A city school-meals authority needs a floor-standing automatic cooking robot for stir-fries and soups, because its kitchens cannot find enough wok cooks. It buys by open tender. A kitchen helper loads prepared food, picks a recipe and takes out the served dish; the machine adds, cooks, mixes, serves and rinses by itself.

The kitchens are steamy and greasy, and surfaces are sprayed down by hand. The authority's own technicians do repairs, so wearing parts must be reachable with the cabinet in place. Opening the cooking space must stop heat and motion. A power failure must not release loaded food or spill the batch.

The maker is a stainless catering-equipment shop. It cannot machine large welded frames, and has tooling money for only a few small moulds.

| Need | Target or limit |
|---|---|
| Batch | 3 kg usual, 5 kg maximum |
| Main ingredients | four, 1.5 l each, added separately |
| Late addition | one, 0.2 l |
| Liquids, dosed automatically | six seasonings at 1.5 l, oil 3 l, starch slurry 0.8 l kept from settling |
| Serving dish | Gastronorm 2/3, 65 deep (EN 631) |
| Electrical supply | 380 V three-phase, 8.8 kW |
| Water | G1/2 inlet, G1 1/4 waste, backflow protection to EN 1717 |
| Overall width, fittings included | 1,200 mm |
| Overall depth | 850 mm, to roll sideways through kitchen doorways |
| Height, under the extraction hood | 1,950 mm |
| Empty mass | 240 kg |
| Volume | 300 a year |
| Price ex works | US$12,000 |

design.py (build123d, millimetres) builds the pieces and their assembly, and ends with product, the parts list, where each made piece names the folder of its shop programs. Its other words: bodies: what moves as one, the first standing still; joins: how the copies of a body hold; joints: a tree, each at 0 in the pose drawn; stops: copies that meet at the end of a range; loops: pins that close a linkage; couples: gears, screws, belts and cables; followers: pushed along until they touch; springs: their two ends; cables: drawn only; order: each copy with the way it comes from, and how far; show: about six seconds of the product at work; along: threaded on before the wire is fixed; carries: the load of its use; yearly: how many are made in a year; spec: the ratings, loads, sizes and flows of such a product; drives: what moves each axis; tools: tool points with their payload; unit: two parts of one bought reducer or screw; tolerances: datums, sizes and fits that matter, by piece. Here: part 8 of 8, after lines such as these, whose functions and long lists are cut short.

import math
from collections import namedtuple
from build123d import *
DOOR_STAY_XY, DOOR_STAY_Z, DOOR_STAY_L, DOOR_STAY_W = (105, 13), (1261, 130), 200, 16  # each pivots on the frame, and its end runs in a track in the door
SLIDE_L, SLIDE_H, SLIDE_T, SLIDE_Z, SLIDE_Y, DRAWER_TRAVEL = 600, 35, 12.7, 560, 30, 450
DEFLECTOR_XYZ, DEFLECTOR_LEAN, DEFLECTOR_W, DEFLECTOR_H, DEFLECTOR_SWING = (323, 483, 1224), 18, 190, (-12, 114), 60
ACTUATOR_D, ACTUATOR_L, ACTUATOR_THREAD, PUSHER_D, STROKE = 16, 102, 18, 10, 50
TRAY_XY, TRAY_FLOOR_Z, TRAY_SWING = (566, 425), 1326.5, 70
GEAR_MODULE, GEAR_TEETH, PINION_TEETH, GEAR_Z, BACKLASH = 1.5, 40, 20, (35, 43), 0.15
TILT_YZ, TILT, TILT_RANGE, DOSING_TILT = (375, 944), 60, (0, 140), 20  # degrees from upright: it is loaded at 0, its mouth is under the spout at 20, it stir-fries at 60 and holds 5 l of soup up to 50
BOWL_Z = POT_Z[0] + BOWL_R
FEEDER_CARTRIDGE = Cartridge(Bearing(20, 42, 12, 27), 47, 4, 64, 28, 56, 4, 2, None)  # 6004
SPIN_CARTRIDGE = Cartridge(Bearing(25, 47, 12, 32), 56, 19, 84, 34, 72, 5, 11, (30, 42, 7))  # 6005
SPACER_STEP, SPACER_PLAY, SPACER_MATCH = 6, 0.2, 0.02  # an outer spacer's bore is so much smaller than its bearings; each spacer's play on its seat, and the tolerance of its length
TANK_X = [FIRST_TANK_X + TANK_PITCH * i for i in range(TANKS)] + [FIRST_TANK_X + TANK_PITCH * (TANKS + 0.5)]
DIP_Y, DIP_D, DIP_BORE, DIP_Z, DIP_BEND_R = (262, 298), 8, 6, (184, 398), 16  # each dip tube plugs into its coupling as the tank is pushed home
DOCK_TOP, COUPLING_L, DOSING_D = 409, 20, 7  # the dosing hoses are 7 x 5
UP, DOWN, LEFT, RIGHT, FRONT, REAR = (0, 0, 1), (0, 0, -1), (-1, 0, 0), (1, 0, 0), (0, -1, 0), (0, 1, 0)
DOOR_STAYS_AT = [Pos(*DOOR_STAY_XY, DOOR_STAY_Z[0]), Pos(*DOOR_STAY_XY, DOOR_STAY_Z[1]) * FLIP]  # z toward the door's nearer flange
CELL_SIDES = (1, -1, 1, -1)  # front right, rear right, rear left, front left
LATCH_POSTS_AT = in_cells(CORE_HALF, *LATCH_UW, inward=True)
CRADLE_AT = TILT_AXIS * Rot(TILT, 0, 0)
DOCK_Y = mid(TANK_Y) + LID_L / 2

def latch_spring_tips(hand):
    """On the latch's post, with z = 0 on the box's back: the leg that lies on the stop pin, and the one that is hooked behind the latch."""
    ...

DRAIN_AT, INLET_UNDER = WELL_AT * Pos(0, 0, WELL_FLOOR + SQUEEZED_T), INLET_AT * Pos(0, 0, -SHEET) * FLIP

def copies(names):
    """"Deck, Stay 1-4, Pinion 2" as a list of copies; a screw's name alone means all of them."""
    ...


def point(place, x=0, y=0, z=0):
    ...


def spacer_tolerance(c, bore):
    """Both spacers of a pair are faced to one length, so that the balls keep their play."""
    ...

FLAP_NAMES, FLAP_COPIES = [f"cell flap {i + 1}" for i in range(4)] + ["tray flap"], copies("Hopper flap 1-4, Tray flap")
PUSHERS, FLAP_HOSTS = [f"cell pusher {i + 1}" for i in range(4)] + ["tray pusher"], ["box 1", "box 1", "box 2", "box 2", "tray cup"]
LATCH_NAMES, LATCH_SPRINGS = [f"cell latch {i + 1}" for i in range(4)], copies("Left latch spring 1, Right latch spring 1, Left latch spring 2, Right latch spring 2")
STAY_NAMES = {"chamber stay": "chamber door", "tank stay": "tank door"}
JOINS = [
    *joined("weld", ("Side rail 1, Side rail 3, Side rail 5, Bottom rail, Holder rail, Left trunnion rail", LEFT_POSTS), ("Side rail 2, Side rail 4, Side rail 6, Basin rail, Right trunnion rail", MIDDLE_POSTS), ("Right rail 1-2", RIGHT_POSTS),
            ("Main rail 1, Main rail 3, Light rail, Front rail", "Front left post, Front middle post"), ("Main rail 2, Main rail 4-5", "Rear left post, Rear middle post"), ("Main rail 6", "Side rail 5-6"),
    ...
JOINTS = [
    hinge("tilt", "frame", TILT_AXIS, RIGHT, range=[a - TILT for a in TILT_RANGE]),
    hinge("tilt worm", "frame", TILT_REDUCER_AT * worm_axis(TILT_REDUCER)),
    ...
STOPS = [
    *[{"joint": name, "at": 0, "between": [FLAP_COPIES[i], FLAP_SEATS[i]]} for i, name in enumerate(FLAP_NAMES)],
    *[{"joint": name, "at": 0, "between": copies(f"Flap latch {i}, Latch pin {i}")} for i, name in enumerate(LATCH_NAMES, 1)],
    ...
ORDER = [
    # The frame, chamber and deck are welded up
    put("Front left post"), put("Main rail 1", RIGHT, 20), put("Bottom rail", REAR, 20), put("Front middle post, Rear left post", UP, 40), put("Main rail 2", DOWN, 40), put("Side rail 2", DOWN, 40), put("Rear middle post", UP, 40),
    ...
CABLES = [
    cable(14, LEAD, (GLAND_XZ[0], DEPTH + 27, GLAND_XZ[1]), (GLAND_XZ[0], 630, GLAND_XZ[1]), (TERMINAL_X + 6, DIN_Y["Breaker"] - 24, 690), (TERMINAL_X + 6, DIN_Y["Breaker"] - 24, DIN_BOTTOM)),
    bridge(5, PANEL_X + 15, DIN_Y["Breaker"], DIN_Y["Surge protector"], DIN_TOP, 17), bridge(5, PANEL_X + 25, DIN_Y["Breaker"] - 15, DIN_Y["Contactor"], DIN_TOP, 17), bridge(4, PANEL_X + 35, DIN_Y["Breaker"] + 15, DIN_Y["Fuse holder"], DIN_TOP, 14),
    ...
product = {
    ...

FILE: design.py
    "joins": JOINS,
    "joints": JOINTS,
    "stops": STOPS,
    "couples": [
        {"follows": "tilt worm", "drive": "tilt", "ratio": 80, "between": copies("Tilt worm, Tilt wheel"), "unit": True},
        {"follows": "spin worm", "drive": "spin", "ratio": 40, "between": copies("Spin worm, Spin wheel"), "unit": True},
        *[{"follows": f"{name} pinion", "drive": name, "ratio": -GEAR_TEETH / PINION_TEETH, "between": copies(f"Pinion {i}, Feeder gear {i}")} for i, name in ((1, "hopper"), (2, "tray"))],
    ],
    "loops": [{"between": [door, name], "type": "slot", "at": point(place, DOOR_STAY_L), "axis": list(UP), "along": list(RIGHT)} for (name, door), place in zip(STAY_NAMES.items(), DOOR_STAYS_AT)],
    "followers": [{"joint": name, "between": copies(f"{piece} {i}, Actuator rod {i}"), "toward": -1} for names, piece in ((LATCH_NAMES, "Flap latch"), (FLAP_NAMES, "Flap roller")) for i, name in enumerate(names, 1)],
    "springs": [{"copy": copy, **{end: [body, point(place, *tip)] for end, body, tip in zip(("from", "to"), (host, latch), latch_spring_tips(-side))}}
                for copy, host, latch, place, side in zip(LATCH_SPRINGS, FLAP_HOSTS, LATCH_NAMES, LATCH_POSTS_AT, CELL_SIDES)],
    "drives": [
        {"joint": "tilt", "by": copies("Tilt motor, Tilt worm"), "rated": 65, "peak": 90, "speed": 30},  # the driver's current limit spares the torque arm's bush
        {"joint": "spin", "by": copies("Spin motor, Spin worm"), "rated": 15, "peak": 28, "speed": 360},
        {"joint": "hopper", "by": copies("Gear motor 1, Gear motor shaft 1"), "rated": 6, "peak": 12, "speed": 30},
        {"joint": "tray", "by": copies("Gear motor 2, Gear motor shaft 2"), "rated": 6, "peak": 12, "speed": 30},
        {"joint": "deflector", "by": copies("Gear motor 3, Gear motor shaft 3"), "rated": 3.5, "peak": 7, "speed": 60},
        *[{"joint": name, "by": copies(f"Flap actuator {i}, Actuator rod {i}"), "rated": 80, "peak": 120, "speed": 20} for i, name in enumerate(PUSHERS, 1)],
    ],
    "tools": [{"on": "Pot-1", "at": point(CRADLE_AT, z=BOWL_Z), "payload_kg": 5}],
    "tolerances": {name: spacer_tolerance(c, bore) for unit, c in (("Feeder", FEEDER_CARTRIDGE), ("Spin", SPIN_CARTRIDGE))
                   for name, bore in ((f"{unit} spacer", c.bearing.outside - SPACER_STEP), (f"{unit} inner spacer", c.bearing.bore + SPACER_PLAY))},
    "cables": CABLES,

    "order": ORDER,
    "show": [
        {"move": {"tilt": -TILT, "deflector": 10, "hopper": 90}, "seconds": 1.2},
        {"move": {"cell pusher 3": STROKE}, "seconds": 0.5},
        {"move": {"cell pusher 3": 0}, "seconds": 0.4},
        {"move": {"tray": TRAY_SWING, "deflector": 0}, "seconds": 0.8},
        {"move": {"tray pusher": STROKE}, "seconds": 0.5},
        {"move": {"tray pusher": 0}, "seconds": 0.4},
        {"move": {"tray": 0, "tilt": DOSING_TILT - TILT}, "seconds": 0.8},
        {"move": {"tilt": 0, "spin": 180}, "seconds": 0.5},
        {"move": {"spin": 720, "deflector": DEFLECTOR_SWING}, "seconds": 1.6, "steady": True},
        {"move": {"tilt": TILT_RANGE[1] - TILT, "spin": 900}, "seconds": 1.2},
        {"move": {"tilt": 0}, "seconds": 0.9},
        {"move": {"drawer": DRAWER_TRAVEL}, "seconds": 0.6},
    ],
    "carries": [{"on": ["Dish tray-1"], "newtons": 50}, {"on": ["Holder plate-1"], "newtons": 60}],
    "spec": {"grams": 190000, "volts": 380, "watts": 8800,
             "flows": [{"of": "water", "bar": 0, "in": point(DRAIN_AT), "out": point(DRAIN_AT, z=-48), "bore": 32},
                       {"of": "sauce", "bar": 0, "in": [TANK_X[0], DIP_Y[0], DIP_Z[0] + 2], "out": [TANK_X[0], DOCK_Y + COUPLING_L - 2, DIP_Z[1]], "bore": 5}]},
}
